Households with hard floors and short-pile rugs want them swept, vacuumed and wiped every day without anyone attending. We need a robot vacuum and mop for them: a low, round machine that finds its own way, works under beds and sofas, returns to its dock, and needs a person only to empty the dirt, fill the water and wash the cloth.

It shares the floor with furniture, skirting boards, stairs, hair, pets and children. It must notice obstacles and stair edges. Its top must resist scratches and wipe clean. Users must be able to clear hair from the brushes without tools. It is a middle-priced product: cost matters, but it must look at home in a living room.

It uses our existing dock, which supplies 19 V at 1 A through two contacts and sends an infrared beacon.

| Need | Target or limit |
|---|---|
| Yearly volume | 50,000 |
| Height | at most 82 mm |
| Body, in any direction, without flexible sweeping parts | at most 360 mm |
| Mass, empty | at most 3.5 kg |
| Rating | 14.4 V, 40 W |
| Run time per charge | 2.5 hours |
| Suction | 7,000 Pa |
| Sweeping reach beyond the body | at least 35 mm |
| Dust capacity | at least 0.2 litres |
| Water capacity | at least 0.25 litres; drive and balance allow for 0.3 kg |
| Travel speed | at least 0.25 m/s |
| Threshold to cross | 12 mm |
| When lifted | drive and brushes stop without relying on software |
| Dock contacts | 26 mm apart, 35 mm above the floor |

---

**What sets the height**

I start with the threshold, because it sets the wheel and the wheel sets the height. With a 68 mm tyre, the edge of a 12 mm step lies 25.9 mm ahead of the axle and 22 mm below it, so the tyre needs a grip of 25.9/22 = 1.18. That is already a lot to ask of rubber blocks on an edge. Above the tyre I allow 2 mm of air, 1 mm of shell and 3 mm of top panel, which makes 74 mm.

A laser turret would map rooms better. It takes about 20 mm above the deck, so at the 82 mm limit only 62 mm is left for the body and 56 mm for the tyre. The grip needed rises to 1.44. I navigate by wheel encoders, bumper and infrared instead, and accept less exact maps.

The top is 3 mm toughened glass, painted on its back. It resists scratches, but at 440 g it is a seventh of the machine.

**Balance and drive**

Two driven wheels near the middle let the robot turn on the spot, with a caster at the front. The water has to ride behind them, above the cloth. Full, it pulls the tail down with 0.3 kg × 9.81 × 0.092 m = 0.27 N m about the axle. A rear caster would hold that up, but it would stand where the cloth has to wipe. I put nine 3 mm steel plates at the front left instead: 0.228 kg × 9.81 × 0.103 m = 0.23 N m, which cancels most of that. They also sit opposite the battery and the side brush's motor.

Loaded, the robot weighs (3.08 + 0.3) × 9.81 = 33 N. If the wheels carry all of it, each needs 16.6 N × 0.0259 m = 0.43 N m on the step. I design for 0.6 N m at the peak and 0.15 N m continuously. Four spur stages give 34/12 × 31/12 × 33/12 × 36/12 = 60 to 1. At 80 rpm the robot does 0.28 m/s and the motor 4,830 rpm. At 90% a stage, the motor gives 3.8 mN m continuously and 15 mN m at the peak. A 5 W motor makes about 10 mN m at that speed, so a step is a short overload.

The last mesh carries 0.6 N m / 14.4 mm = 42 N at that peak, about 31 MPa at the root of a nylon tooth 4.8 mm wide. Nylon gears alternate with acetal ones. The axle runs in two 688 bearings, and the nearer one is only 2 mm from the middle of the tyre.

Each wheel hangs on an arm that swings 28 degrees and drops 20 mm. A tension spring keeps about 9 N on the tyre, an estimate to be tested. At the end of the drop a finger on the gear case opens a small switch, which cuts the motors' supply without the controller. If it had to close instead, a broken lead to it would go unnoticed. As it is, a broken lead stops the motors too.

**Picking up dirt**

The roller floats on its own deck, hinged 48 mm ahead of it, and a rubber lip behind the mouth carries the deck on the floor. It can sink 1.7 mm and rise 3.4 mm, so the mouth follows rugs. Bristles reach 1 mm into the floor plane and the rubber blades just touch it.

A motor in line with the roller would be simplest, but it would take 38 mm of a 146 mm mouth. I put it above and drive through a toothed belt, 16 to 46, and a gear pair, 12 to 21. That is 5 to 1. The roller's 0.05 N m at 1,200 rpm is 6.3 W, from a 12 W motor. The belt runs on fixed centres, so there is nothing to set in assembly, but also no way to take up stretch.

The side brush needs 0.04 N m at 150 rpm, or 0.6 W. A 2 W can motor gives it through three 12 to 42 stages, 43 to 1. Its tufts reach 205 mm from the robot's centre, 40 mm past the rail.

**One container for dust, water and air**

Dust chamber, tank, blower and pump share one container, which slides out at the back. A blower in the body would leave a container that can be rinsed under the tap. But its scroll is 55 mm across, and growing the body to the 360 mm limit gains only 34 mm. It would also need a second air seal at every removal. With the blower inside, only the dirty inlet is sealed, by a rubber bellows, and power and signals cross on twelve spring contacts. The price is that the container may only be wiped or emptied, never immersed.

The 41 mm impeller at 48,000 rpm has a tip speed of 103 m/s. Since ρu² is 12,700 Pa, 7,000 Pa asks for 0.55 of it before losses in the filter.

The pump feeds a closed channel on the mop plate with five 1 mm outlets, 45 mm apart. Four pegs locate the plate and six pairs of magnets hold it. The cloth has no springs, so its own thickness sets the wiping pressure.

**Bumper and eyes**

At full speed the robot carries ½ × 3.38 × 0.285² = 0.14 J. Two light springs push back with about 2 N in all, an estimate to be tested, and absorb only 8 mJ over the 4 mm travel. The bumper therefore senses, and its slots stop on acetal sleeves. Five infrared boards look out through its dark window, and three more look down for stairs.

**Making it**

At 50,000 a year every rigid plastic shape pays for an injection mould. Chassis, shell and bumper are PC-ABS, for knocks. Gear cases, deck and guard are ABS. The container's tub, top and cover and the bumper's window are smoked polycarbonate, which passes infrared. Main walls are 2 to 3 mm with about 0.6 degrees of draft, inside corners have a radius of about 1 mm, and edges where mould halves shut on each other lean 3 degrees. Tyres and side-brush arms are TPE moulded over hard cores. Ballast and clamps are stamped, and gaskets are cut from sheet. The glass leaves the control ring and the rim of shell and bumper bare to scratches, so these need a clear hard coat, cured under ultraviolet light, which is an extra step and isn't in the model yet.

I buy motors, blower, pump, bearings, belt, filter, glass and a pack of four 18650 cells, 14.4 V and 3.2 Ah. The screws come to eleven kinds, more than I would like on one line.

**Wiring, assembly and service**

Leads to the wheel arms and the deck have slack for their swing. The keys plug in with the shell held 130 mm up, and the bumper with it 80 mm ahead. The container's spring contacts have 2 mm of stroke and sit pressed in by 1.7 mm, so they follow the 0.8 mm of play at the latch.

The caster goes into the chassis from below. Ballast, side gearbox, deck, cliff sensors and wheel modules follow from above, then the bump switches and main board. The container slides in, the shell is screwed on from below, and bumper, battery, roller, guard, side brush and mop follow. The user frees the roller with two finger latches. The side brush pulls off by hand too. A screw would call for a screwdriver each time its hub is cleared, so two legs on the hub snap into the slotted shaft. Bent by 0.3 mm, each leg presses with about 1.8 N, and the slope of the barbs turns that into a hold of about 10 N for the pair, an estimate to be tested on rugs. The slot runs right through the shaft, so fine dust can creep past the legs into the gearbox. How much does is to be tested too. The battery is behind a door with two screws.

**Check against the brief**

- Volume: the processes suit it, but mould cycles and assembly times have to be worked out to show it. Cost: not costed; parts, moulds and assembly have to be priced before release.
- Height: met, 74 mm, or 77 mm with the chassis raised for the threshold. Body: met, at most 326 mm, across a diagonal.
- Mass: met, 3.08 kg, or about 3.3 kg with eight cells.
- 14.4 V: met. 40 W: met, with the blower held back. At full suction, blower 1.8 A, roller 0.8 A, wheels 0.7 A and side brush 0.15 A make 3.45 A, or 50 W, before the pump and electronics. While the brushes run, the controller therefore holds the blower to 0.9 A. With 0.2 A for pump and electronics that makes 2.75 A, or 39.6 W.
- 2.5 hours: missed at these currents. It allows 3.2 Ah / 2.5 h = 1.28 A, but roller, wheels and side brush alone take 1.65 A. At 2.75 A a charge lasts about 1.2 hours. The pack needs eight cells, and the blower must be held further back, to about 0.7 A: 6.4 Ah allows 2.56 A, which leaves 0.9 A for the blower, and for pump and electronics, which take about 0.2 A. The cells add about 0.2 kg, and room for them has to be found. Even so, no charge is left for ageing or the way back to the dock, so a reserve has to be worked out too.
- 7,000 Pa: missed while the brushes run. At 0.9 A the blower has half its power, and gives about 0.5^(2/3) × 7,000 = 4,400 Pa. At the 0.7 A that 2.5 hours allow with eight cells, it gives about (0.7/1.8)^(2/3) × 7,000 = 3,700 Pa. At full power, which the 40 W rating allows only with the brushes stopped, it is to be tested. Does the buyer need it with the brushes running, at a rating above 50 W, although even eight cells then last less than 1.9 hours?
- Reach: met, 40 mm.
- Dust: met, about 0.23 litres. Water: met, but only just. The filler's collar traps air above its lower rim, so the tank fills to about 60 cm² × 4.3 cm, or 0.26 litres, to be measured on the first mouldings. Balance with a full tank: to be tested.
- Speed: met, 0.28 m/s.
- 12 mm threshold: missed. A narrow sill of that height drags along the belly, which is only 10 mm up. Each wheel motor is limited to 0.7 A, twice what it draws at 0.15 N m, which in proportion gives only about 0.3 N m of the 0.43 N m needed. The limit must rise to about 1 A, and the battery's fuse be checked against it. Torque at that limit, grip, and the caster's housing riding up the edge are to be tested. The chassis must ride 3 mm higher on its wheels, which makes 77 mm, while caster, side brush, deck and mop still reach the floor. Deck and mop cannot lift clear of the sill: they hang only about 2.5 mm up, and the deck rises just 3.4 mm, the mop not at all. Their front edges must slope so that they ride up over it, and whether the tyres still grip meanwhile is to be tested.
- Stop when lifted: met once a wheel has dropped fully.
- Dock: met. The contacts are 26 mm apart and span 28 to 42 mm above the floor, or 31 to 45 mm with the chassis raised. Homing on the beacon is to be tested.
- Obstacles and stair edges: to be tested on dark and shiny floors.
- Rugs: open. The mop cannot lift, so its damp cloth drags over them. A lift, or a way to sense and avoid rugs while the mop is on, has to be designed.
- Scratch-resistant top: met by the glass, but missed on the plastic control ring set into it and the plastic rim round it until they have the hard coat. How the coat wears is to be tested.
- Clearing hair without tools: met for the roller and the side brush. The side brush's hold on rugs is to be tested.

The model that follows has neither the eight cells, nor the hard coat, nor the higher current limit for the wheel motors, nor a way to keep the damp cloth off rugs, nor the raised chassis with sloped edges on deck and mop. It cannot be released without them, nor before the buyer has answered on suction, rating and run time.

design.py (build123d, millimetres) builds the pieces and their assembly, and ends with product, the parts list, where each made piece names the folder of its shop programs. Its other words: bodies: what moves as one, the first standing still; joins: how the copies of a body hold; joints: a tree, each at 0 in the pose drawn; after: joints that move first; stops: copies that meet at the end of a range; couples: gears, screws, belts and cables; followers: pushed along until they touch; rolls: how it runs on the floor; springs: their two ends; cables: drawn only; order: each copy with the way it comes from, and how far; show: about six seconds of the product at work; along: threaded on before the wire is fixed; bends: pressed aside as the other moves; limbs: a latch, tab or flap that bends as part of its piece; yearly: how many are made in a year; spec: the ratings, loads, sizes and flows of such a product; drives: what moves each axis; tools: tool points with their payload. Part 1 of 4:

FILE: design.py
"""X is forward, y to the robot's left, z up."""
import math
from functools import cache

from build123d import *


def polar(r, angle, at=(0, 0)):
    return at[0] + r * math.cos(math.radians(angle)), at[1] + r * math.sin(math.radians(angle))


def paired(*points):
    """Each point, and its twin on the robot's right."""
    return [(x, side * y) for x, y in points for side in (1, -1)]


def lean(height, draft=0.6):
    return height * math.tan(math.radians(draft))


LEFT, RIGHT = 1, -1
SIDES = (LEFT, RIGHT)
WALL, THIN, DRAFT, LEAD_IN = 3.0, 2.0, 0.6, 0.4
COVE = 1  # radius of the inside corners between walls
SHUT_OFF = 3  # draft of the edges at which the halves of a mould shut on each other
GATE_WELL = (5, 0.6)  # across and deep: a gate's stub stays inside it
GATE_LOBE = (3, 1)  # on a gear's hub: across, and its middle beyond the hub; it keeps the gate off the thrust face
PILOT = {2.0: 1.6, 2.2: 1.75, 2.6: 2.05}  # holes for thread-forming screws
CLEAR = {2.0: 2.2, 2.2: 2.5, 2.6: 2.9}

# Body
HEIGHT, GLASS_T = 74, 3
DECK_TOP = HEIGHT - GLASS_T
CEILING = DECK_TOP - WALL
BELLY, SKIRT_Z, STEP_Z, RIM_Z = 10, 22.2, 70.4, 26
FLOOR_TOP = BELLY + WALL + 0.1
SHELL_R, SHELL_TOP_R, FRONT_R, CHASSIS_R = 158.7, 157.4, 149.5, 155.9
GLASS_R, GLASS_FRONT_R = 149.5, 138.3
NOTCH, NOTCH_SLOPE = (-14.8, 158.8), 0.35
RING_AT, TRIM_D, BEZEL_D, BUTTON_D, CENTRE_D = (43.7, 0), 90.6, 78.5, 70, 33.6
BUTTON_SEAT, BUTTON_TOP, KEY_Y = 70.4, 72.8, 25.5
KEY_BOARD, KEY_BOARD_Z, KEY_SCREW_Y = (22, 66, 1.2), 63.8, 11
TOWERS = paired((61.2, 81.5), (17.6, 143.1), (-60, 128.3))  # the last pair lies under the mop
TAB_TOWERS = paired((135.8, 49))
TOWER_TOP, TOWER_BORE = 54.8, 8
FRONT_WALLS, FRONT_WALL_TOP = [(20.5, 29), (37.5, 53), (72, 85)], 52  # behind the bumper
RIB_T, RIB_PITCH = 1.8, (14, 24.5)  # under the top
TYRE_ROOM = 2  # under the top
WEIGHT = [(86, 62), (116, 62), (116, 84), (92, 110), (86, 110)]  # counterweight: it keeps the caster down when the tank is full
WEIGHT_Z, WEIGHT_T, WEIGHT_PLATES, WEIGHT_POSTS = 24, 3, 9, [(107, 71), (94, 96)]
WEIGHT_TOP = WEIGHT_Z + WEIGHT_PLATES * WEIGHT_T
LABEL = (23.5, 87.2, -1.4, 57.5)

# Bumper
BUMPER_R, BUMPER_TOP_R, RIB_R, LIP_R, STRIP_R, STRIP_AT = 162.6, 162, 165, 143.3, 147.5, (3, 0)
BUMPER_Z, BUMPER_T, STRIP_Z, BUMPER_TRAVEL = 26.3, 2.6, 18.3, 4
BUMPER_END, END_SLOPE, END_FROM, END_ARC_R = (-6.8, 159.5), 0.3, 78, 117
WINDOW_Z, WINDOW_ARC, WINDOW_R, RECESS_ARC, RIB_Z = (41.7, 64.5), 75.5, 162.1, 80.3, 35.2
STRIP_SCREWS = paired(polar(159.5, 12.5), polar(159.5, 43), polar(159.1, 84))
TAB_Z, TAB_T, BUMPER_PLAY = TOWER_TOP + 0.1, 2.8, 0.5
TAB_BOSS_Z = TAB_Z + TAB_T + 0.2
END_GUIDE, END_GUIDE_R, SKID_Z = (72, 81), 154.5, 71.4  # bearings between which each end rides under the chassis and on the shell
EYES, EYE_BOARD, EYE_R, EYE_Z = (-60, -30, 0, 30, 60), (22, 16, 0.8), 155.2, 53  # infrared boards
EYE_DIODES, EYE_RECEIVER, HOOD_DEPTH = (6.4, 0.2), (-0.9, -1.8), 3
LEVER_AT, LEVER_Z, LEVER_H, LEVER_TAIL, LEVER_SPRING = (124, 62), 27, 5, 24, 14
LEVER_ARM = math.sqrt((BUMPER_R - BUMPER_T - 2.6) ** 2 - LEVER_AT[0] ** 2) - LEVER_AT[1]
SWITCH, SWITCH_HOLE, PRESSED, STROKE = (6.5, 12.8, 5.8), (5, 3.25), 0.25, 0.75  # Omron D2F, and its pin plunger
SWITCH_LEVER = [(0.1, -6), (3, 6.4)]  # its hinge lever, free

# Underside
CLIFFS, CLIFF_R, CLIFF_LENS, CLIFF_Z, CLIFF_TOP = (0, 63, -63), 143.8, (7.5, 26), 18.1, 26
CLIFF_SCREW, CLIFF_HAND, CLIFF_DIODE_Y, LENS_T = 17.5, (1, -1, 1), 4, 1.1
CASTER_AT, SOCKET_D, SOCKET_TOP, TRAIL, CASTER_D, CASTER_W = (114.8, 0), 47.3, 29.2, 9.7, 22, 21.4
STEM, STEM_HEAD, STEM_Z, NECK_TOP, STEM_TOP = (3, 22), (5.2, 1.8), 46.3, 33, 46  # a round-head rivet, DIN 660
THRUST_Z = STEM_Z + STEM_HEAD[1]
DOOR, DOOR_T, DOOR_SCREWS = (19.5, 106.3, -58.3, -5.2), 2.4, [(37.2, -10.4), (86.5, -10.4)]
DOOR_TONGUES = (44, 101.5)
PACK, PACK_AT, WELL_TOP = (68, 37.4), (61.2, -35.8), 51.2  # four 18650 cells
BOARD, BOARD_Z, BOARD_T = (26, 112, -68, 68), 56, 1.6
BOARD_SCREWS = paired((62, 63.5), (105.5, 48))

# Wheel modules
AXLE, WHEEL_Y, TYRE_D, TYRE_W, TREAD_BLOCKS = (-3.5, 34), 105.5, 68, 15, 20
WHEEL_BAY, BAY_STEP = (-41, 41, 95, 131.4), (-24, 118.2)
PIVOT, PIVOT_PIN, PIVOT_PIN_Y, DROP_ANGLE = (37, 23.5), (4, 45), 135.4, 28
CASE_Y, CASE_DEPTH, GEAR_Y, GEAR_STACK, HUB_R = 114.2, 14, 117.4, 9.2, 29
WHEEL_STAGES = [(0.5, 12, 34, 84), (0.7, 12, 31, -20), (0.8, 12, 33, 45), (0.8, 12, 36, -8)]  # module, pinion, wheel, bearing of the pinion from the wheel
SHIFT = 0.3
CASE_SCREWS = [(9, 50), (28.5, 20.3), (49.2, 58.2)]
SLEEVE_R, SPRING_POST, SPRING_Y = 14, (27, 62.5), 122
CARRIER_Z, CARRIER_TOP, EAR_Z, CARRIER_EARS, SWITCH_Y = 19, 66, 27, [(-33, 138.3), (37, 138.3), (65, 96.3)], 113.2
CARRIER_PADS = paired((-35, 94), (5, 94), (-35, 132.7))  # where the shell bears on the carriers
FINGER_TIP, STOP_Y = (64.5, 24.5), 102.4
WHEEL_MOTOR, WHEEL_MOTOR_PCD = (24.4, 30.8), 17  # 370 can

# Side brush
BRUSH_AT, BRUSH_HUB_D, BRUSH_R, BRUSH_ARM_R, BRUSH_ANGLE = (87.2, -98.8), 26, 73.5, 41, 0.5
DISH_AT, RECESS_D, RECESS_TOP = (81, -91), 29, 20.5
SIDE_STAGES = [(0.5, 12, 42, -27), (0.5, 12, 42, 68), (0.5, 12, 42, 122)]
SIDE_CASE_Z, SIDE_CASE_TOP, SIDE_GEAR_Z, SIDE_STEP, SIDE_EARS = 23, 39, 25.5, 3.7, [(70.5, -105), (109.5, -66)]
SIDE_MOTOR, SIDE_MOTOR_PCD = (32, 19.5), 16  # 500 can

# Roller deck
ROLLER, ROLLER_Y, ROLLER_D, ROLLER_L, CORE_R, CHAMBER_R = (-6.4, 18), 5, 38, 142, 9, 20  # the bristles reach 1 into the floor
ROLLER_TURN, CHAMBER_BACK, RAMP_ANGLE = -45, -28.4, 60
GUARD, GUARD_Z, FLANGE_Z = (-45.5, 18.5, -87.3, 92.7), 6, 7.8
FRAME, FRAME_Z, MOUTH = (-33.6, 13.6, -73.8, 84), 2.6, (-21.8, 8.9, -67.7, 78)
SCRAPER_X, SCRAPER_PITCH, SCRAPER_Z = -27.7, 45, 5.6
LATCH_YS, REAR_HOOK_YS, CATCH_Z = (-70.8, 74.5), (-55, 65), 18
DECK_BAY, DECK_ENDS = (-47, 19.3, -88, 93.2), (-70, 90.5)
DECK_PIVOT, DECK_ARM_Y, SADDLE_Y, CLAMP_PITCH, CLAMP_T = (42, 26), 68.1, 73, 14, 1.2
DECK_DROP, DECK_LIFT = 2, 4  # degrees from where it rides on a level floor
THROAT, THROAT_Z, THROAT_END = (50, 16), 31, -34.5
SLEEVE_T, SLEEVE_NECK, SLEEVE_CREST, FOLDS = 1, 4.5, 7, [(-46.9, -42), (-40, -35)]  # bellows, measured out from the throat
ROLLER_STAGE, PULLEY_TEETH, BELT_PITCH, BELT_SPAN, BELT_ANGLE = (0.7, 12, 21, 90), (16, 46), 2, 25.2, 61  # GT2 belt, 116 long, on fixed centres
BELT_DEPTH, ROLLER_MOTOR, ROLLER_MOTOR_PCD = 14.5, (27.7, 38), 16  # 385 can

# Container and mop
BULKHEAD_X, BULKHEAD_T, BAY_Y, WING_X = -47, 2.6, 121.8, -79
RAIL_Y, RAIL_T, RAIL_Z, RAIL_END = 116.8, 2.6, 37, -101.5  # the rails reach behind the full container's centre of mass
TUB_R, TUB_X, TUB_Y, TUB_Z, BOWL_Z, TUB_TOP = 158.8, -51, 121, 11, 22, 60.7
BAND_X, BAND_Y, BAND_TOP, GRIP_Y, GRIP_R, GRIP_Z = -136, 76, 69.2, 61, 160.2, 65.4
LID_Z = TUB_TOP + THIN
VENT_ANGLE, VENT_W, VENT_Z, SEAM_ANGLE = -136, 25, 41, -143
PARTITION, DUST_CORNER = 2.6, 2.3  # thickness at the floor, and the radius on which the dust chamber's wall turns
DUST, TANK_Y, SPLIT_Y, DIRECTOR = (-132, -55), 38, 35.3, (0.6, 0.4)  # rear and right walls of the dust chamber, the tank's wall, and the weld's ridge
DUST_TOP, SILL_Z, BEAD_Z, PAN_Z, PLENUM_Z, PAN_TOP, TRAY_Z, GASKET_T = 47.9, 49.7, 50.5, 51.5, 53.1, 59.7, 43.5, 1.5
DUST_DOOR, FILTER = (-118.5, -53.2, -54.2, 31.8), (-115, -58, -50, 19)
LID = [(-51, 35, 4), (-121.7, 35, 4), (-121.7, -57.3, 4), (-104.5, -70, 8), (-104.5, -92, 8), (-88, -108.5, 8), (-62.3, -108.5, 6), (-62.3, -57.3, 0.5),
    (-51, -57.3, 4)]
LID_WELL = [(-40, 40), (-130.8, 40), (-130.8, -57.7), (-124, -57.7), (-105.2, -71), (-105.2, -92.3), (-88.3, -109.2), (-61.2, -109.2, 6), (-61.2, -57.9),
    (-40, -57.9)]
LID_HINGE, LID_POST_YS, LID_PIN, LID_SWING = (-126.3, 59.1), (22, -44), 3, 102.7
LID_CATCH_Y, LID_CATCH_W, LID_CATCH_T, LID_CATCH_SWING = -8, 15, 1.3, 6
LID_MAGNETS, LID_MAGNET_Z = [(-112, 26.5), (-62, 26.5), (-108, -56.5), (-70.3, -100.5)], 57.2  # they hold the filter tray to the open lid
COVER_SCREWS, COVER_BOSS_Z = [(-59.5, -112.5), (-117, -82), *paired((-148.5, 27.6))], 58.7
FAN_AT, PUMP_AT, NOZZLE_AT, FILLER_AT = (-83, -87), (-122, -66), (-62, -61), (-100, 82)
PAD_Z, FAN_Z, SCROLL_Z, FAN_TOP, PUMP_Z, PUMP_TOP, PUMP_PORT = 14, 16, 27.9, 44.4, 14, 37, 3.7
SEAL_D, PORT_D, FILLER_D, COLLAR_Z = 36, 26, 14, 56
HOSE_AT, HOSE_D, HOSE_BEND = (-140.3, 48), (4, 2), 6  # where the suction hose leaves the tank
LINK_Y, LINK_Z = -73, 54.7  # twelve-way spring-pin connector
CONTACT_ANGLES, CONTACT_Z, CONTACT_SCREW_R = (175.3, -175.3), 42, 150  # charging contacts
DOCK_BOARD, DOCK_X, DOCK_Z, DOCK_EYES = (14.4, 13, 0.8), -151.6, 32.5, [(2.65, -1.4), (-2.65, -1.4)]  # beacon receivers behind the smoked wall
LATCH_W, LATCH_X, LATCH_Z, LATCH_R, LATCH_TRAVEL, BARB_X, LATCH_SEAT = 39, -142, 55, 158.3, 2.2, -147.3, 40
TONGUE, TONGUE_Z, GUIDE_Z = (3.5, 2.6), (53, 66), 51  # the latch's guides
FEET, FOOT_D, FOOT_Z = paired((-99, 100)), 9.3, 6
PEGS, PEG_D, PEG_TOP = paired((-72, 61.5), (-138.5, 16)), 8.6, 15  # they take the mop's drag
PEG_PLAY, FOOT_PLAY = 0.6, 1  # for the shrinkage of two mouldings; the pegs alone locate the mop
MOP_MAGNETS = [(at, FOOT_Z) for at in FEET] + [(at, PEG_TOP) for at in PEGS]
MOP_X, MOP_Y, MOP_R, MOP_Z, MOP_T = -47, 135, 157.5, 2.5, 2.5
MANIFOLD, MANIFOLD_TOP, MANIFOLD_T, OUTLETS = (5, 186), 8, 1.5, [(NOZZLE_AT[0], 45 * k) for k in range(-2, 3)]
CLOTH_X, CLOTH_Y, CLOTH_R, BINDING = -43.3, 136.3, 155.5, 2.5
TAPES = [(-76, 0), *paired((-76, 85), (-128, 40))]
MAGNET = (6, 2)


def train(start, stages, turn=0):
    """The axes of a gear train and the turn of each gear on its axis, from the output back to the motor."""
    axes, turns = [start], [turn]
    for module, pinion, wheel, bearing in reversed(stages):
        axes.append(polar(module * (pinion + wheel) / 2, bearing, axes[-1]))
        turns.append(bearing + 180 + 180 / pinion - (turns[-1] - bearing) * wheel / pinion)
    return axes, turns


def swung(point, about, angle):
    dx, dy = point[0] - about[0], point[1] - about[1]
    return polar(math.hypot(dx, dy), math.degrees(math.atan2(dy, dx)) + angle, about)


WHEEL_AXES, WHEEL_TURNS = train(AXLE, WHEEL_STAGES)
SIDE_AXES, SIDE_TURNS = train(BRUSH_AT, SIDE_STAGES, BRUSH_ANGLE)
(_, IDLER), ROLLER_TURNS = train(ROLLER, [ROLLER_STAGE], ROLLER_TURN)
WHEEL_MOTOR_AT, SIDE_MOTOR_AT, ROLLER_MOTOR_AT = WHEEL_AXES[-1], SIDE_AXES[-1], polar(BELT_SPAN, BELT_ANGLE, IDLER)
SIDE_MOTOR_TURN = SIDE_STAGES[0][3] + 90
WHEEL_MOTOR_SCREWS = [polar(WHEEL_MOTOR_PCD / 2, a, WHEEL_MOTOR_AT) for a in (0, 180)]
SIDE_MOTOR_SCREWS = [polar(SIDE_MOTOR_PCD / 2, SIDE_MOTOR_TURN + a, SIDE_MOTOR_AT) for a in (0, 180)]
ROLLER_MOTOR_SCREWS = [polar(ROLLER_MOTOR_PCD / 2, BELT_ANGLE + a, ROLLER_MOTOR_AT) for a in (0, 180)]
BELT_SCREWS = [polar(19.8, 4, IDLER), polar(19.8, 150, IDLER), polar(24, 97, IDLER)]
PULLEY_R = [teeth * BELT_PITCH / math.pi / 2 - 0.25 for teeth in PULLEY_TEETH]
DROPPED_TIP = swung(FINGER_TIP, PIVOT, DROP_ANGLE)
DROP_SWITCH = (DROPPED_TIP[0] + 4.2, DROPPED_TIP[1] + 2)
DROP_SWITCH_SCREW, DROP_SWITCH_PEG = [(DROP_SWITCH[0] + k * SWITCH_HOLE[1], DROP_SWITCH[1] + SWITCH_HOLE[0]) for k in (-1, 1)]
BRACKET_Z = (DROP_SWITCH_PEG[1] - 2.8, DROP_SWITCH_PEG[1] + 2.4)
BUMP_SWITCH = (LEVER_AT[0] - 1.5 - PRESSED, LEVER_AT[1] - LEVER_TAIL)
BUMP_SWITCH_SCREW, BUMP_SWITCH_Z = (BUMP_SWITCH[0] - SWITCH_HOLE[0], BUMP_SWITCH[1] + SWITCH_HOLE[1]), LEVER_Z + (LEVER_H - SWITCH[2]) / 2
BATTERY_PLUG, BATTERY_PLUG_AT = (25, 7.9, 9.9), (60, -12.3)  # mated Micro-Fit pair beside the pack
BATTERY_LEAD, LEAD_WAY, PLUG_ROOF = (73, -9.4), (12, 8.2), 26  # the way through which the harness's plug passes
CLIFF_SCREWS = [swung((CLIFF_R, hand * CLIFF_SCREW), (0, 0), angle) for angle, hand in zip(CLIFFS, CLIFF_HAND)]
CLAMP_SCREWS = paired(*[(DECK_PIVOT[0] + k * CLAMP_PITCH / 2, SADDLE_Y) for k in (-1, 1)])
CLAMP_Z = DECK_PIVOT[1] + 2.7
THRUST_SCREWS = paired((CASTER_AT[0], CLAMP_PITCH / 2))
SCRAPER_SCREWS = [(SCRAPER_X, ROLLER_Y + (k - 1.5) * SCRAPER_PITCH) for k in range(4)]


# Sketches
def flat(edges):
    face = Face(Wire(edges))
    return face if face.normal_at().Z > 0 else Face(Wire([e.reversed() for e in reversed(edges)]))


def polygon(corners, r=0):
    """A closed outline through corners (x, y) or (x, y, radius)."""
    points, ends = [Vector(*c[:2]) for c in corners], []
    for k, (here, corner) in enumerate(zip(points, corners)):
        radius = corner[2] if len(corner) > 2 else r
        back, on = (points[k - 1] - here).normalized(), (points[(k + 1) % len(points)] - here).normalized()
        half = math.radians(back.get_angle(on)) / 2
        run = radius / math.tan(half)
        ends.append((here + back * run, here + (back + on).normalized() * (radius / math.sin(half) - radius) if radius else None, here + on * run))
    edges = []
    for (a, middle, b), following in zip(ends, ends[1:] + ends[:1]):
        edges += [Edge.make_three_point_arc(a, middle, b)] if middle is not None else []
        edges += [Edge.make_line(b, following[0])] if (b - following[0]).length > 1e-6 else []
    return flat(edges)


def rect(x0, x1, y0, y1, r=0):
    (x0, x1), (y0, y1) = sorted((x0, x1)), sorted((y0, y1))
    return polygon([(x0, y0), (x1, y0), (x1, y1), (x0, y1)], r)


def centred(at, length, width, r=0):
    return rect(at[0] - length / 2, at[0] + length / 2, at[1] - width / 2, at[1] + width / 2, r)


def grown(box, by, r=0):
    return rect(box[0] - by, box[1] + by, box[2] - by, box[3] + by, r)


def disc(d, at=(0, 0)):
    return Face(Wire.make_circle(d / 2, Plane(origin=(*at, 0))))


def discs(d, points):
    return [disc(d, at) for at in points]


def ring(outer, inner, at=(0, 0)):
    return disc(outer, at) - disc(inner, at)


def hull(circles, grow=0):
    """The outline of a band drawn tight round circles (centre, radius), listed anticlockwise."""
    circles, ways, edges = [(at, r + grow) for at, r in circles], [], []
    pairs = list(zip(circles, circles[1:] + circles[:1]))
    for (a, ra), (b, rb) in pairs:
        ways.append(math.degrees(math.atan2(b[1] - a[1], b[0] - a[0]) - math.acos((ra - rb) / math.dist(a, b))))
    for k, ((a, ra), (b, rb)) in enumerate(pairs):
        start, sweep = ways[k - 1], (ways[k] - ways[k - 1]) % 360
        edges += [Edge.make_three_point_arc(*(polar(ra, start + sweep * f, a) for f in (0, 0.5, 1))), Edge.make_line(polar(ra, ways[k], a), polar(rb, ways[k], b))]
    return flat(edges)


def slot(a, b, width):
    return hull([(a, width / 2), (b, width / 2)])


def band(line, thickness):
    """A strip of even thickness along a line of corners (x, y) or (x, y, radius)."""
    points, flanks = [Vector(*c[:2]) for c in line], ([], [])
    for k, corner in enumerate(line):
        before = (points[max(k, 1)] - points[max(k, 1) - 1]).normalized()
        after = (points[k + 1] - points[k]).normalized() if k + 1 < len(line) else before
        way = (before + after).normalized()
        for flank, hand in zip(flanks, (1, -1)):
            at = points[k] + Vector(-way.Y, way.X) * (hand * thickness / 2 / way.dot(after))
            flank.append((at.X, at.Y, corner[2] - hand * math.copysign(thickness / 2, before.cross(after).Z) if len(corner) > 2 else 0))
    return polygon(flanks[1] + flanks[0][::-1])


def sectors(outer, inner, *spans):
    """Parts of a ring between two bearings, on both sides of the robot."""
    return [ring(2 * outer, 2 * inner) & polygon(handed([(0, 0), polar(200, a), polar(200, b)], side)) for a, b in spans for side in SIDES]


def swollen(face, by):
    """The outline moved outward all round."""
    return prism(face, 0, abs(by), -math.copysign(45, by)).faces().sort_by(Axis.Z)[-1].moved(Location((0, 0, -abs(by))))


def coved(sketch, r=COVE):
    """The outline with a radius in each inside corner."""
    face = sketch.faces()[0]
    return face.fillet_2d(r, [v for v in face.vertices() if sum(face.is_inside((*polar(0.2, 10 + 45 * k, (v.X, v.Y)), 0)) for k in range(8)) > 4])


def handed(corners, side):
    return [(c[0], side * c[1], *c[2:]) for c in corners]


def spun(sketch, angle):
    return sketch.rotate(Axis.Z, angle)


def teeth(module, count, shift):
    """An involute gear of 20 degrees with a tooth on +x, thinned for moulded backlash."""
    pitch, pressure = module * count / 2, math.radians(20)
    base, root, tip = pitch * math.cos(pressure), pitch + module * (shift - 1.25), pitch + module * (shift + 1)
    involute = lambda a: math.tan(a) - a
    half = lambda r: math.degrees((math.pi / 2 + 2 * shift * math.tan(pressure) - 0.09) / count + involute(pressure) - involute(math.acos(min(base / r, 1))))
    foot, edges = max(base, root), []
    flank = (foot, (foot + tip) / 2, tip)
    for k in range(count):
        at, following = 360 * k / count, 360 * (k + 1) / count
        rise = [Edge.make_line(polar(root, at - half(foot)), polar(foot, at - half(foot)))] if foot > root else []
        fall = [Edge.make_line(polar(foot, at + half(foot)), polar(root, at + half(foot)))] if foot > root else []
        edges += [*rise, Edge.make_three_point_arc(*(polar(r, at - half(r)) for r in flank)), Edge.make_line(polar(tip, at - half(tip)), polar(tip, at + half(tip)))]
        edges += [Edge.make_three_point_arc(*(polar(r, at + half(r)) for r in flank[::-1])), *fall,
            Edge.make_line(polar(root, at + half(foot)), polar(root, following - half(foot)))]
    return flat(edges)


def flatted(d, flat_at):
    """A motor shaft's section: round, with one flat."""
    return disc(d) - rect(flat_at, d, -d, d)


# Solids
def prism(sketch, z0, z1, draft=DRAFT, on=Plane.XY):
    """The sketch extruded from z0 to z1, its sides leaning in on the way by the draft."""
    solids = []
    for face in sketch.faces():
        solid = Solid.extrude(face.moved(Location((0, 0, z0))), (0, 0, z1 - z0))
        if draft:
            sides = [f for f in solid.faces() if abs(f.normal_at().Z) < 0.5]
            solid = solid.draft(sides, Plane(origin=(0, 0, z0), z_dir=(0, 0, math.copysign(1, z1 - z0))), draft)
        solids.append(solid.moved(on.location))
    return solids[0] if len(solids) == 1 else Compound(solids)


def level(shape, z):
    """Its edges that lie at that height."""
    return [e for e in shape.edges() if all(abs((e @ t).Z - z) < 0.01 for t in (0, 0.5, 1))]


def rounded(solid, z, r=COVE):
    """The solid with its edges at that height rounded."""
    return solid.fillet(r, level(solid, z))


def blunted(solid, z0, z1, r=COVE):
    """The solid with its outside edges between those heights rounded."""
    sides = {}
    for face in solid.faces():
        for edge in face.edges():
            sides.setdefault(edge, []).append((face.normal_at(edge @ 0.5), edge % 0.5))
    return solid.fillet(r, [edge for edge, ((first, along), *rest) in sides.items() if z0 < (edge @ 0.5).Z < z1 and any(first.cross(n).dot(along) > 0.1 for n, _ in rest)])


def rooted(sketch, root, tip, r=COVE, draft=DRAFT):
    """A wall or boss that flares by a radius into the floor at its root."""
    floor = prism(disc(900), root, root - math.copysign(1, tip - root), 0)
    wall = floor + prism(sketch, root, tip, draft)
    return wall.fillet(r, [e for e in level(wall, root) if e.length < 900]) - floor


def flared(sketch, z0, z1):
    """A notch or window that widens from z0 to z1, so that the mould's halves shut on a slope at its edges."""
    return prism(sketch, z0, z1, -SHUT_OFF)


def box(x0, x1, y0, y1, z0, z1):
    return prism(rect(x0, x1, y0, y1), z0, z1, 0)


def turned(profile, at=(0, 0), arc=(0, 360)):
    """An outline of corners (r, z), or a sketch of one, revolved about an upright axis."""
    face = polygon(profile) if isinstance(profile, list) else profile
    return Solid.revolve(face.moved(Plane.XZ.location), arc[1] - arc[0], Axis.Z).moved(Location((*at, 0), (0, 0, arc[0])))


def fused(first, *rest):
    return first + list(rest)


# Features of the piece being built
def pad(sketches, z0, z1, draft=DRAFT, on=Plane.XY, mode=Mode.ADD):
    add([prism(s, z0, z1, draft, on) for s in (sketches if isinstance(sketches, list) else [sketches])], mode=mode)


def pocket(sketches, mouth, floor, draft=DRAFT, on=Plane.XY):
    pad(sketches, mouth, floor, draft, on, Mode.SUBTRACT)


def holes(d, points, z0, z1, on=Plane.XY):
    pocket(discs(d, points), z0, z1, 0, on)


def pilots(screw, points, mouth, floor, on=Plane.XY):
    pocket(discs(PILOT[screw] + 0.05, points), mouth, floor, on=on)


def socket(sketches, mouth, floor, draft=DRAFT, on=Plane.XY, lead=LEAD_IN):
    """A pocket with a lead-in chamfer at its mouth."""
    neck = mouth + math.copysign(lead, floor - mouth)
    pocket(sketches, neck, floor, draft, on)
    pocket(sketches, neck, mouth, -40, on)


def spigot(sketches, root, tip, draft=DRAFT, on=Plane.XY, lead=LEAD_IN):
    """A pad with a lead-in chamfer at its tip."""
    for sketch in sketches if isinstance(sketches, list) else [sketches]:
        solid = prism(sketch, root, tip, draft)
        add(solid.chamfer(lead, None, solid.faces().sort_by(Axis.Z)[-1 if tip > root else 0].edges()).moved(on.location))


def crush_ribs(section, at):
    """Six ribs of that section (r, z), each 1 wide."""
    return [(turned(section) & box(0, 20, -0.5, 0.5, -200, 200)).moved(Location((*at, 0), (0, 0, 60 * k))) for k in range(6)]


def seat(d, at, mouth, floor):
    """A drafted bore with a lead-in, and six ramped ribs that grip a ring of that diameter."""
    way = math.copysign(1, mouth - floor)
    socket(disc(d + 0.35, at), mouth, floor, lead=0.3)
    add(crush_ribs([(d / 2 - 0.04, floor), (d / 2 + 0.4, floor), (d / 2 + 0.4, floor + way * 4.5), (d / 2 - 0.04, floor + way * 2.9)], at))


def journal(d, root, tip):
    """A drafted shaft with six ramped ribs that grip a bore of that diameter."""
    way = math.copysign(1, tip - root)
    pad(disc(d - 0.1), root, tip)
    add(crush_ribs([(d / 2 - 0.5, root), (d / 2 + 0.04, root), (d / 2 + 0.04, tip - way * 1.2), (d / 2 - 0.5, tip - way * 0.1)], (0, 0)))


def remove(*solids):
    add(list(solids), mode=Mode.SUBTRACT)


CENTRE = [(0, 0)]


# Chassis
def ahead_of_notch(radius, back=0):
    """What lies outside that radius and ahead of the slanted notches in which the bumper ends."""
    edge = [(NOTCH[0] - back + (NOTCH[1] - y) * NOTCH_SLOPE, y) for y in (125, 260)]
    return polygon([*edge, (260, 260), (260, -260), *handed(edge[::-1], RIGHT)]) - disc(2 * radius)


def floor_line(rise):
    return [(0, BELLY + rise), (134.8, BELLY + rise, 85), (158, 23.4 + rise)]


def dish(rise):
    """The hollow in which the side brush's arms sweep."""
    return turned([(0, 8.5), (38, 8.5), (38 + rise / 4, 9.9 + rise), (32 + rise / 4, 11.2 + rise, 15), (20 + rise / 4, 18 + rise, 18), (0, 18 + rise)], DISH_AT)


def at_cliffs(length, width, r):
    return [spun(centred((CLIFF_R, 0), length, width, r), angle) for angle in CLIFFS]


def finger_recess(y, more=0):
    return polygon([(DECK_BAY[1] - 2.3 + more, y - 9.5 - more), (33 + more, y - 9.5 - more, 9.4 + more), (33 + more, y + 9.5 + more, 9.4 + more),
        (DECK_BAY[1] - 2.3 + more, y + 9.5 + more)])


def wheel_bay(side):
    (x0, x1, y0, y1), (step_x, step_y) = WHEEL_BAY, BAY_STEP
    return polygon(handed([(x0, y0, 2), (x1, y0, 3), (x1, y1, 3), (step_x + 10, y1, 20), (step_x, y1 - 2.2, 3), (step_x, step_y, 1.5), (x0, step_y, 1)], side))


@cache
def belly():
    return turned([(0, -60), (320, -60), (320, 23.4), *floor_line(0)[::-1]])


@cache
def underside():
    """The room under the chassis, with every well that opens downward."""
    with BuildPart() as room:
        add(turned([(140.5, 12), (320, 12), (320, SKIRT_Z), (FRONT_R, SKIRT_Z), (145.3, 20.6, 3), (140.5, 14.9)]))
        pad(ahead_of_notch(138, 0.9), 0, 30, 0, mode=Mode.INTERSECT)
        pocket(at_cliffs(11.4, 31.4, 3.5), SKIRT_Z + 1, CLIFF_Z - 0.8, 2)
        add([belly(), dish(0)])
        pad(at_cliffs(9.2, 28.8, 2.6), BELLY, CLIFF_Z)
        pad(disc(RECESS_D + 0.4, BRUSH_AT), 9, RECESS_TOP, 1)
        add(rounded(prism(disc(SOCKET_D + 0.2, CASTER_AT), 9, SOCKET_TOP), SOCKET_TOP))
        pad(disc(8.4, CASTER_AT), SOCKET_TOP, NECK_TOP + 0.5)
        pad(rect(*LABEL, 4), 9, BELLY + 0.4, 0)
        pad(rect(DOOR[0] - 2.5, DOOR[1] + 0.3, DOOR[2] - 0.3, DOOR[3] + 0.3, 1.5), 9, BELLY + DOOR_T, 0)
        add(rounded(prism(centred(PACK_AT, PACK[0] + 2.2, PACK[1] + 1.6, 1.5), BELLY, WELL_TOP), WELL_TOP))
        pad([centred(BATTERY_PLUG_AT, BATTERY_PLUG[0] + 0.8, BATTERY_PLUG[1] + 0.9), rect(41.6, 79, -17.4, -11.5), centred(BATTERY_LEAD, *LEAD_WAY, 1)], BELLY, PLUG_ROOF)
        pad([centred((x, DOOR[2] + 4), 9, 8.6) for x in DOOR_TONGUES], BELLY, 16.5, SHUT_OFF)
        pad(discs(8.4, DOOR_SCREWS), BELLY, 14.3, 0)
        pad(discs(PILOT[2.6] + 0.1, DOOR_SCREWS), BELLY, 22)
        add([rounded(prism(finger_recess(y), 9, 22, SHUT_OFF), 22) for y in LATCH_YS])
        pad(discs(TOWER_BORE + 0.1, TOWERS + TAB_TOWERS), 9, TOWER_TOP - WALL, 0.8)
    return room.part


def chassis_floor():
    """Raised in front to pass over the bumper strip, and open at the rear for the container."""
    with BuildPart() as floor:
        add(turned([(0, 8), (158, 8), *floor_line(FLOOR_TOP - BELLY)[::-1]]))
        pad(disc(2 * CHASSIS_R), 0, 30, 0, mode=Mode.INTERSECT)
        add(turned([(138.2, 8), (FRONT_R + 2, 8), (FRONT_R + 2, RIM_Z), (146.9, RIM_Z), (146.8, 22.9, COVE), (143.7, 22.9),
            (138.2, 16.5)]) & prism(ahead_of_notch(137, 3.7), 0, 30, 0))
        pocket(ahead_of_notch(FRONT_R, 3.7), SKIRT_Z, 30, -0.6)
        pocket(ahead_of_notch(FRONT_R, 3.7), SKIRT_Z, 0, 0)
        pocket([rect(-170, BULKHEAD_X - 1.3, -RAIL_Y - 1.5, RAIL_Y + 1.5), rect(-170, WING_X + 1.2, -170, 170)], 0, 30, 0)
        add(dish(WALL))
    return floor.part


RAIL_EDGE = [(RAIL_END, RAIL_Z - 3), (WING_X - 4, 18), (WING_X, BELLY)]


def chassis_walls():
    rims = sectors(FRONT_R - 0.1, 147, *FRONT_WALLS)
    rail = polygon([*RAIL_EDGE, (BULKHEAD_X, BELLY), (BULKHEAD_X, RAIL_Z), (RAIL_END + 2.5, RAIL_Z), (RAIL_END, RAIL_Z - 1)])
    wing = [(BULKHEAD_X, BAY_Y + 3.3, COVE + BULKHEAD_T), (WING_X + 2.6, BAY_Y + 3.3, COVE), (WING_X + 2.6, 132.5), (WING_X, 132.5), (WING_X, BAY_Y + 0.7),
        (BULKHEAD_X - BULKHEAD_T, BAY_Y + 0.7, COVE)]
    with BuildPart() as bay:
        pad(polygon(wing + handed(wing[::-1], RIGHT)), BELLY, CEILING - 0.2)
        for side in SIDES:
            add(prism(rect(RAIL_END - 1, BULKHEAD_X - 1, side * RAIL_Y, side * (RAIL_Y + RAIL_T)), BELLY, RAIL_Z) & along_y(rail, -BAY_Y, BAY_Y))
            pad(rect(WING_X, WING_X + 2.4, side * (RAIL_Y + 1), side * (BAY_Y + 2)), BELLY, RAIL_Z - 0.5)
        pocket(centred((BULKHEAD_X, LINK_Y), 12, 18.3, 1), LINK_Z, CEILING, -0.6)
    with BuildPart() as walls:
        bays = [rect(WHEEL_BAY[0] - 2.4, WHEEL_BAY[1] + 2.4, side * (DECK_BAY[3] - 0.4), side * (WHEEL_BAY[3] + 2.4), 3) for side in SIDES]
        add([rooted(rim, FLOOR_TOP, CARRIER_Z) for rim in (rect(BULKHEAD_X - 1, DECK_BAY[1] + 2.2, DECK_BAY[2] - 2.2, DECK_BAY[3] + 1, 1), *bays)])
        pocket([rect(WHEEL_BAY[0], BAY_STEP[0] - 2.4, side * (BAY_STEP[1] + 2.4), side * WHEEL_BAY[3], 1) for side in SIDES], CARRIER_Z, BELLY + WALL)
        add([bay.part, *(prism(rim, RIM_Z, FRONT_WALL_TOP) for rim in rims)])
        pocket(centred((BULKHEAD_X, ROLLER_Y), 12, THROAT[0] + 2 * SLEEVE_NECK + 0.4, 1), THROAT_Z - THROAT[1] / 2 - SLEEVE_NECK - 0.2, CEILING, -0.6)
        pad(sectors(END_GUIDE_R, 148, END_GUIDE), SKIRT_Z, SKIRT_Z + WALL, 0)  # the bumper's strip bears up against these
        # dust wall ahead of the roller deck, and the ribs that stand below the main board
        grid = fused(rect(BOARD[0] - 3, BOARD[0], -20, 60), *(rect(x - 1.3, x + 1.3, -2, 56) for x in (50, 75)),
            *(rect(BOARD[0] - 1, 100, y - 1.3, y + 1.3) for y in (27, 56)))
        add(rooted(coved(grid), FLOOR_TOP, BOARD_Z - 4))
    return walls.part


def chassis_wells():
    with BuildPart() as wells:
        pad(disc(RECESS_D + 4.8, BRUSH_AT), BELLY, SIDE_CASE_Z)
        add(rounded(rooted(disc(SOCKET_D + 4.8, CASTER_AT), FLOOR_TOP, SOCKET_TOP + WALL), SOCKET_TOP + WALL, COVE + 2.3))
        pad(disc(12.6, CASTER_AT), SOCKET_TOP, NECK_TOP + 2.7)
        pad(disc(7.6, CASTER_AT), NECK_TOP, STEM_TOP)
        pad(rect(DOOR[0], DOOR[1] + WALL, DOOR[2] - WALL, DOOR[3] + WALL, 3), BELLY, BELLY + DOOR_T + WALL)
        add(rounded(rooted(centred(PACK_AT, PACK[0] + 7.5, PACK[1] + 6.9, 4.2), BELLY + DOOR_T + WALL, WELL_TOP + 2.5), WELL_TOP + 2.5, COVE + 2.5))
        pad([centred((x, PACK_AT[1]), 1.6, 30) for x in (BOARD[0] + 12, 75)], WELL_TOP, BOARD_Z, 0)
        pad([rect(39.4, 81.3, -19, -5.6, 2), centred(BATTERY_LEAD, LEAD_WAY[0] + 4.6, LEAD_WAY[1] + 4.4, 3)], BELLY, PLUG_ROOF + 2.2)
        pad(discs(12, DOOR_SCREWS), BELLY, 16.3)
        pad(discs(5.6, DOOR_SCREWS), BELLY, 23.5)
        add([rooted(finger_recess(y, THIN), FLOOR_TOP, 24, draft=1) for y in LATCH_YS])
        pad(at_cliffs(11.7, 31.7, 3.65), BELLY, CLIFF_TOP)
    return wells.part


def chassis_bosses():
    (pivot_x, pivot_z), levers = DECK_PIVOT, paired(LEVER_AT)
    (switch_x, switch_y), seat_x = BUMP_SWITCH_SCREW, LEVER_AT[0] + 1.5 + LEVER_SPRING
    cradle = [(-5, 2.8), (0, 2.8), (0, -2.8), (-5, -2.8), (-5, -4.3), (1.8, -4.3), (1.8, 4.3), (0.5, 7), (-5, 6)]
    bosses = [(4.8, BOARD_SCREWS, BOARD_Z), (5.2, paired(*CARRIER_EARS), EAR_Z), (5.2, SIDE_EARS, SIDE_CASE_TOP - THIN), (4.6, CLIFF_SCREWS, CLIFF_TOP + 1),
        (5, CLAMP_SCREWS, CLAMP_Z), (5, levers, LEVER_Z + LEVER_H + 0.3), (5, THRUST_SCREWS, THRUST_Z), (4.8, WEIGHT_POSTS, WEIGHT_TOP - 0.2)]
    with BuildPart() as left:
        # saddle and both stops of the roller deck
        pad(rect(pivot_x - 6, pivot_x + 6, SADDLE_Y - 2.7, SADDLE_Y - 0.5), CLAMP_Z, BELLY, -0.6)
        pocket(slot(DECK_PIVOT, (pivot_x, 40), 5.3), 3.5 - SADDLE_Y, -SADDLE_Y, 0, Plane.XZ)
        pad(centred((23, DECK_ARM_Y), 2, 4), 23, pivot_z - lean(20, DECK_DROP), 0)
        pad(centred((pivot_x + 11, DECK_ARM_Y), 1.6, 6), pivot_z - lean(11.8, DECK_LIFT), BELLY, -0.6)
        # seats of the bumper's lever, switch and spring
        pad([centred(LEVER_AT, 9, 1.5), centred(LEVER_AT, 1.5, 9), centred((seat_x - 3.5, BUMP_SWITCH[1]), 1.6, 6)], LEVER_Z - 0.1, BELLY, -0.6)
        pad([disc(4.2, BUMP_SWITCH_SCREW), centred((switch_x, BUMP_SWITCH[1] - 1), 2.2, 9)], BUMP_SWITCH_Z, BELLY, -0.6)
        pad(disc(1.9, (switch_x, switch_y - 2 * SWITCH_HOLE[1])), BUMP_SWITCH_Z, BUMP_SWITCH_Z + 3, 0)
        pad(polygon([(seat_x + x + lean(2.5), BUMP_SWITCH[1] + y) for x, y in cradle]), LEVER_Z + LEVER_H + 1, BELLY, -0.6)
    with BuildPart() as all_:
        add([rooted(disc(TOWER_BORE + 4.3, at), FLOOR_TOP, TOWER_TOP, draft=0.8) for at in TOWERS + TAB_TOWERS])
        pad([ring(9.4, 6.4, at) for at in TOWERS], TOWER_TOP, TOWER_TOP + 1.5, 0)
        pad([centred(at, *size) for at in WEIGHT_POSTS for size in ((13, 1.6), (1.6, 13))], WEIGHT_Z, BELLY, -0.6)
        add([prism(disc(d, at), top, BELLY, -0.55) for d, points, top in bosses for at in points] + [left.part, left.part.mirror(Plane.XZ)])
    return all_.part


def make_chassis():
    cored = [
        (PILOT[2.6], BOARD_SCREWS, BOARD_Z, 10), (PILOT[2.6], paired(*CARRIER_EARS), EAR_Z, 6.6), (PILOT[2.6], SIDE_EARS, SIDE_CASE_TOP - THIN, 12),
        (PILOT[2.2], CLIFF_SCREWS, CLIFF_TOP + 1, 5.9),
        (PILOT[2.2], CLAMP_SCREWS, CLAMP_Z, 6.2), (PILOT[2.2], paired(LEVER_AT), 33, 11), (PILOT[2.0], paired(BUMP_SWITCH_SCREW), BUMP_SWITCH_Z, 7),
        (PILOT[2.2], THRUST_SCREWS, THRUST_Z, 9), (PILOT[2.6], WEIGHT_POSTS, WEIGHT_TOP - 0.2, 11),
    ]
    through = [(CLEAR[2.6], TOWERS), (5, TAB_TOWERS), (13.3, [BRUSH_AT]), (STEM[0] + 0.1, [CASTER_AT])]
    with BuildPart() as body:
        add([chassis_floor(), chassis_walls()])
        pocket([wheel_bay(side) for side in SIDES], 9, CARRIER_Z + 0.01, -0.6)
        add(chassis_wells())
        pocket(rect(BULKHEAD_X + 0.05, *DECK_BAY[1:], 1.5), 9, 25, -0.6)
        add(chassis_bosses())
        remove(underside())
        remove(
            prism(Sketch(at_cliffs(CLIFF_LENS[0] + 0.1, CLIFF_LENS[1] + 0.1, 2.05)), CLIFF_Z, CLIFF_TOP + 0.01, -0.6),
            prism(centred((CLIFF_R - 3, 0), 2.3, 30), CLIFF_TOP, 34, -0.6),
            *(prism(centred((x, DOOR[2] - 2.3), 9, 6.4), BELLY + DOOR_T - 0.2, 16.5, -1) for x in DOOR_TONGUES),
            prism(centred(BATTERY_LEAD, LEAD_WAY[0] - 0.4, LEAD_WAY[1] - 0.4, 1), PLUG_ROOF, PLUG_ROOF + 3, -0.6),
            *(prism(disc(d + 0.05, at), top, top - depth) for d, points, top, depth in cored for at in points),
            *(prism(disc(d, at), BELLY, 60, 0) for d, points in through for at in points),
        )
        socket(disc(STEM[0] + 0.1, CASTER_AT), STEM_TOP, NECK_TOP, 0)
    return body.part


def make_battery_door():
    with BuildPart() as door:
        pad(rect(*DOOR, 1.2), BELLY, BELLY + DOOR_T, 0)
        pad(discs(8, DOOR_SCREWS), BELLY + 1, 14.3, 0)
        pad([centred((x, DOOR[2] - 0.5), 8, 6) for x in DOOR_TONGUES], BELLY + DOOR_T - 0.1, 14.3, 0)
        remove(belly(), dish(0))
        holes(SOCKET_D + 0.2, [CASTER_AT], 9, 15)
        holes(5.6, DOOR_SCREWS, 9, 12.6)
        holes(CLEAR[2.6], DOOR_SCREWS, 9, 15)
    return door.part


def make_battery_pad():
    with BuildPart() as foam:
        pad(centred((0, 0), 60, 32, 3), 0, 2, 0)
    return foam.part

def make_cliff_lens():
    (width, length), height = CLIFF_LENS, CLIFF_TOP - CLIFF_Z
    with BuildPart() as lens:
        pad(centred((0, 0), width, length, 2), 0, height, -0.6)
        pad(centred((0, 0), width + 0.5, length + 2.6, 2), height, height + 1, 0)
        cells = [rect(LENS_T - width / 2, width / 2 - LENS_T, side * 0.6, side * (length / 2 - LENS_T), 0.9) for side in SIDES]
        remove(*(rounded(prism(cell, height + 1, LENS_T), LENS_T, LENS_T / 2) for cell in cells))
        pocket(centred((0, 0), width - 2 * LENS_T - 0.1, 4), height + 1, height - 0.1, 0)
    return lens.part


def make_cliff_hood():
    """Two black tubes, from the board down to the lens's floor, keep the emitter's light from the receiver."""
    top, tubes = CLIFF_TOP - CLIFF_Z + 1, paired((0, CLIFF_DIODE_Y))
    with BuildPart() as hood:
        spigot([centred(at, 5.1, 6.5, 1) for at in tubes], top, LENS_T, lead=0.35)
        pad(centred((0, 0), 3, THIN), top, top - 1, 0)
        pocket([centred(at, 2.9, 4.3, 0.4) for at in tubes], LENS_T, top, -0.6)
    return hood.part


def make_counterweight():
    with BuildPart() as plate:
        pad(polygon(WEIGHT, 3), 0, WEIGHT_T, 0)
        holes(5.5, WEIGHT_POSTS, -1, WEIGHT_T + 1)
    return plate.part


# Upper shell
@cache
def shell_skin():
    with BuildPart() as skin:
        add(turned([(0, SKIRT_Z), (SHELL_R, SKIRT_Z), (SHELL_TOP_R, 72.8, 0.8), (GLASS_R + 2.2, 73.7), (GLASS_R + 1, 73.7), (GLASS_R + 1, DECK_TOP), (0, DECK_TOP)]))
        pocket(ahead_of_notch(FRONT_R - 0.5), HEIGHT, SKIRT_Z - 1)
        pocket(ahead_of_notch(GLASS_FRONT_R), HEIGHT, STEP_Z, 0)
        # bezel round the control ring
        add(turned([(BUTTON_D / 2, DECK_TOP - 1), (BEZEL_D / 2 - 0.1, DECK_TOP - 1), (BEZEL_D / 2 - 0.1, HEIGHT), (BEZEL_D / 2 - 0.8, HEIGHT),
            (BUTTON_D / 2, BUTTON_TOP)], RING_AT))
        holes(BUTTON_D + 0.1, [RING_AT], HEIGHT, BUTTON_SEAT)
    return skin.part


@cache
def shell_openings():
    """Where the shell's wall is cut away from below: behind the bumper, and for the container."""
    with BuildPart() as room:
        pad(polygon([(0, 0), polar(300, 86), (300, 300), (300, -300), polar(300, -86)]), 64, SKIRT_Z - 1, -SHUT_OFF)
        pad(disc(2 * FRONT_R + 1) & rect(-40, 40, -170, 170), RIM_Z + 0.2, SKIRT_Z - 1, -SHUT_OFF)
        pad(rect(-260, -60, -BAY_Y + 0.3, BAY_Y - 0.3), LID_Z + 0.3, SKIRT_Z - 1, -SHUT_OFF)  # its sides lean
        band = prism(rect(-260, -60, -BAND_Y - 0.5, BAND_Y + 0.5), BAND_TOP + 0.3, LID_Z, -SHUT_OFF)
        add(band - prism(rect(BAND_X + 5.2, 0, -BAY_Y, BAY_Y), CEILING - 0.01, HEIGHT, -DRAFT))
        pad(polygon([(WING_X, SKIRT_Z - 1), (WING_X - 0.6, 26.5), (-125, 43.5), (-260, 43.5), (-260, SKIRT_Z - 1)]), -260, 260, 0, Plane.XZ)
    return room.part


def make_upper_shell():
    key_screws = [(RING_AT[0], side * KEY_SCREW_Y) for side in SIDES]
    with BuildPart() as room:
        add(turned([(0, 20), (SHELL_R - 2.45, 20), (SHELL_TOP_R - 2.45, 70), (152.6, 70), (152.5, CEILING), (0, CEILING)]))
        pocket(ahead_of_notch(FRONT_R - 2.7, 2.4), HEIGHT, 19)
    with BuildPart() as shell:
        add(shell_skin())
        remove(room.part, shell_openings())
        # bosses, ribs and tongues
        pad(discs(5.6, TOWERS), TOWER_TOP, CEILING + 0.3, -0.6)
        pad(discs(5.6, TAB_TOWERS) + [centred(at, RIB_T, 10) for at in TAB_TOWERS], TAB_BOSS_Z, CEILING + 0.3, -0.6)
        pad(sectors(FRONT_R - 1.5, LIP_R + 1.5, END_GUIDE), STEP_Z, SKID_Z, 0)  # the bumper's ends rest on these
        pad(discs(7.6, key_screws), KEY_BOARD_Z + KEY_BOARD[2], CEILING, -0.6)
        pad([rect(-128, -56, y - 0.8, y + 0.8) for y in (-45, 0, 45)] + [rect(-118, -56, y - 0.8, y + 0.8) for y in (-90, 90)], CEILING + 0.3, LID_Z + 0.3)
        pad([rect(x - 0.8, x + 0.8, -90, 90) for x in (-57, -99)], CEILING + 0.3, LID_Z + 2)
        rows = [k * RIB_PITCH[1] for k in range(-4, 5)]
        over_deck = [centred((-42 + k * RIB_PITCH[0], 0), RIB_T, 176) for k in range(3)] + [rect(-42, 24 if y > -30 else -14, y - RIB_T / 2, y + RIB_T / 2)
            for y in rows[1:-1]]
        over_board = [centred((66 + k * RIB_PITCH[0], 0), RIB_T, 300) for k in range(5)] + [rect(66, 160, y - RIB_T / 2, y + RIB_T / 2) for y in rows]
        pad(over_deck, CEILING + 0.3, CEILING - 5.6)
        pad([rib & disc(2 * FRONT_R - 4) for rib in over_board], CEILING + 0.3, CEILING - 2.8, 0)
        pad([centred(at, RIB_T, 6) for at in CARRIER_PADS], CEILING + 0.3, CARRIER_TOP, 0)
        tongue = centred((BULKHEAD_X - BULKHEAD_T / 2, ROLLER_Y), 2, THROAT[0] + 2 * SLEEVE_NECK) - centred((BULKHEAD_X, LID_CATCH_Y), 10, LID_CATCH_W + 2)
        pad(tongue, CEILING + 0.3, THROAT_Z + THROAT[1] / 2 + SLEEVE_NECK + 0.2, 0.55)
        pad(centred((BULKHEAD_X - BULKHEAD_T / 2, LINK_Y), 1.6, 17), CEILING + 0.3, LINK_Z + 6.1)
        pocket(centred((ROLLER_MOTOR_AT[0] + 2, DECK_ENDS[0] + 12), 24, 58, 3), CEILING - 1, CEILING + 1, 0)  # room for the roller motor to rise
        pocket(centred(BATTERY_PEG, 6, 15), CEILING - 4, CEILING - 1.2, 0)  # and for the battery's socket
        remove(*(along_y(disc(TYRE_D + 2 * TYRE_ROOM, AXLE) & rect(-20, 20, CEILING, HEIGHT), side * (WHEEL_Y - TYRE_W / 2 - TYRE_ROOM),
            side * (WHEEL_Y + TYRE_W / 2 + TYRE_ROOM)) for side in SIDES))
        pilots(2.6, TOWERS + TAB_TOWERS, TOWER_TOP, CEILING - 1)
        holes(5.3, key_screws, 60, HEIGHT)
        holes(9.5, [(RING_AT[0], side * KEY_Y) for side in SIDES], 60, HEIGHT)
        pocket(rect(BARB_X - 0.5, BARB_X + 6.5, -10, 10, 1), 60, HEIGHT, 0)
    return shell.part


def make_glass_panel():
    outline = disc(2 * GLASS_R) - ahead_of_notch(GLASS_FRONT_R)
    corners = [v for v in outline.vertices() if abs(v.X) < 20 and abs(v.Y) < GLASS_FRONT_R + 1]
    with BuildPart() as glass:
        pad(outline.faces()[0].fillet_2d(3, corners), 0, GLASS_T, 0)
        chamfer(glass.edges().group_by(Axis.Z)[-1], 0.5)
        holes(TRIM_D + 0.6, [RING_AT], -1, 3)
    return glass.part


def make_trim_ring():
    with BuildPart() as trim:
        add(turned([(BEZEL_D / 2, 0), (TRIM_D / 2, 0), (TRIM_D / 2, GLASS_T - 0.2), (TRIM_D / 2 - 0.8, GLASS_T), (BEZEL_D / 2, GLASS_T)]))
    return trim.part


def make_button_ring():
    keys, top = [(0, side * KEY_Y) for side in SIDES], BUTTON_TOP - BUTTON_SEAT
    with BuildPart() as button:
        pad(ring(BUTTON_D - 0.3, CENTRE_D - 4), 0, top, 0)
        holes(CENTRE_D + 0.2, CENTRE, top, 1.1)
        pad([ring(9, 6.4, at) for at in keys], 0, -3.8)  # guides of the touch springs
    return button.part


def make_touch_spring():
    with BuildPart() as spring:
        pad(ring(6, 5.2), 0, BUTTON_SEAT - KEY_BOARD_Z - KEY_BOARD[2], 0)
    return spring.part


def make_centre_disc():
    screws, top = [(0, side * KEY_SCREW_Y) for side in SIDES], BUTTON_TOP - BUTTON_SEAT
    foot = KEY_BOARD_Z + KEY_BOARD[2] - BUTTON_SEAT + 0.1
    with BuildPart() as centre:
        pad(disc(CENTRE_D), 1.1, top, 0)
        pad(disc(CENTRE_D - 4.4), 0.1, 1.1, 0)
        pad(discs(5, screws), 0.1, foot)
        holes(PILOT[2.2], screws, foot, 0.9)
    return centre.part


# Bumper
def round_front(profile):
    """A profile led round the bumper: concentric with the body, and drawn in on a tighter arc at each end."""
    shift = BUMPER_R - END_ARC_R
    tight = [(c[0] - shift, *c[1:]) for c in profile]
    return fused(turned(profile, arc=(-END_FROM, END_FROM)), *(turned(tight, polar(shift, side * END_FROM), sorted((side * END_FROM, side * (END_FROM + 24))))
        for side in SIDES))


def behind_bumper(ahead=0):
    edge = [(BUMPER_END[0] + ahead + (BUMPER_END[1] - y) * END_SLOPE, y) for y in (135, 170)]
    return polygon([*edge, (-60, 170), (-60, -170), *handed(edge[::-1], RIGHT)])


def wall_inside(z):
    """The corner (r, z) on the bumper wall's inner face at that height."""
    return BUMPER_R - BUMPER_T - (BUMPER_R - BUMPER_TOP_R) * (z - BUMPER_Z) / (71.1 - BUMPER_Z), z


def gusset_inside(z):
    """The same on the gusset that backs each end of the wall."""
    return BUMPER_R - BUMPER_T - 0.2 - lean(z - BUMPER_Z, SHUT_OFF), z


def window_opening(inward=0):
    (r0, z0), (r1, z1) = map(wall_inside, WINDOW_Z)
    return turned([(r0 - inward, z0), (175, z0), (175, z1), (r1 - inward, z1)], arc=(-WINDOW_ARC, WINDOW_ARC))


@cache
def bumper_midwall():
    return round_front([(130, BUMPER_Z - 1), (BUMPER_R - 0.7, BUMPER_Z - 1), (BUMPER_TOP_R - 0.7, 72.1), (134, 72.9)])


def make_bumper():
    lip = 71.9
    eye_rib = [centred((EYE_R + 2.1, side * (EYE_BOARD[0] / 2 + 0.5)), 6.8, 3.2) for side in SIDES]
    with BuildPart() as inside:  # screw pillars, board slots, tab roots and end gussets
        pad(discs(4.4, STRIP_SCREWS), BUMPER_Z, lip, -0.55)
        pad([spun(rib, angle) for angle in EYES for rib in eye_rib], lip, EYE_Z - EYE_BOARD[1] / 2)
        pad([spun(centred((159.9, 0), 3.4, 12), math.degrees(math.asin(y / 159.5))) for _, y in TAB_TOWERS], lip, RIB_Z)
        pad([polygon([(x - 5.5, y - 5, 4.5), (153, y - 5), (153, y + 5), (x - 5.5, y + 5, 4.5)]) for x, y in TAB_TOWERS], TAB_Z, TAB_Z + TAB_T, 0)
        add(round_front([gusset_inside(BUMPER_Z), (BUMPER_R, BUMPER_Z), (BUMPER_R, lip), gusset_inside(lip)]) & prism(behind_bumper(1.8), HEIGHT + 1, BUMPER_Z - 1))
        add(bumper_midwall(), mode=Mode.INTERSECT)
    with BuildPart() as bumper:
        add(round_front([(BUMPER_R - BUMPER_T, BUMPER_Z), (BUMPER_R, BUMPER_Z), (BUMPER_TOP_R, 73, 1.2), (140, 74.15), (140, 72.15),
            (BUMPER_TOP_R - BUMPER_T, 71.1, BUMPER_T / 2)]))
        holes(2 * LIP_R, CENTRE, 60, 80)
        # the recess round the window, and the rub rail under it
        for side in SIDES:
            span = [side * BUMPER_R * math.sin(math.radians(a)) for a in (WINDOW_ARC - RECESS_ARC - 3, 0)]
            patch = prism(polygon([(span[0], RIB_Z), (span[1], RIB_Z, 4), (span[1], WINDOW_Z[1], 4), (span[0], WINDOW_Z[1])]), 150, 170, 0, Plane.YZ)
            remove(patch.rotate(Axis.Z, side * RECESS_ARC) - prism(disc(2 * BUMPER_R - 1.7), 30, 70, 0.7))
        rail = turned([(161.2, RIB_Z), (RIB_R, RIB_Z + 0.3, 1), (RIB_R, WINDOW_Z[0] - 0.3, 1), (161.2, WINDOW_Z[0])], arc=(-WINDOW_ARC, WINDOW_ARC))
        ends = [polar(BUMPER_R - 1, WINDOW_ARC), polar(RIB_R + 12, WINDOW_ARC - 17), (200, 100)]
        add(rail & prism(polygon([*ends, *handed(ends[::-1], RIGHT)]), 30, 50, 0))
        remove(window_opening(4))
        add(inside.part)
        pocket(behind_bumper(), HEIGHT + 1, BUMPER_Z - 1)
        remove(window_opening())
        pocket([spun(centred((EYE_R + EYE_BOARD[2] / 2, 0), EYE_BOARD[2] + 0.45, EYE_BOARD[0] + 0.5), angle) for angle in EYES], EYE_Z - EYE_BOARD[1] / 2 - 0.1,
            EYE_Z + EYE_BOARD[1] / 2)
        pocket([slot((x + 0.1 - BUMPER_PLAY, y), (x + BUMPER_TRAVEL - 0.1, y), 5) for x, y in TAB_TOWERS], 50, 60, 0)
        pilots(2.2, STRIP_SCREWS, BUMPER_Z, BUMPER_Z + 8)
    return bumper.part


def make_bumper_window():
    low, high = WINDOW_Z[0] + 0.05, WINDOW_Z[1] - 0.05
    with BuildPart() as window:
        add(turned([wall_inside(low + 0.15), (WINDOW_R, low), (WINDOW_R, high), wall_inside(high - 0.15)], arc=(0.04 - WINDOW_ARC, WINDOW_ARC - 0.04)))
    return window.part


def strip_line(inset):
    return [(BUMPER_R - inset, BUMPER_Z), (BUMPER_R - 0.1 - inset, 22 + inset), (161.3 - inset, 22 + inset), (160.2 - inset, STRIP_Z + inset, 1), (146, STRIP_Z + inset)]
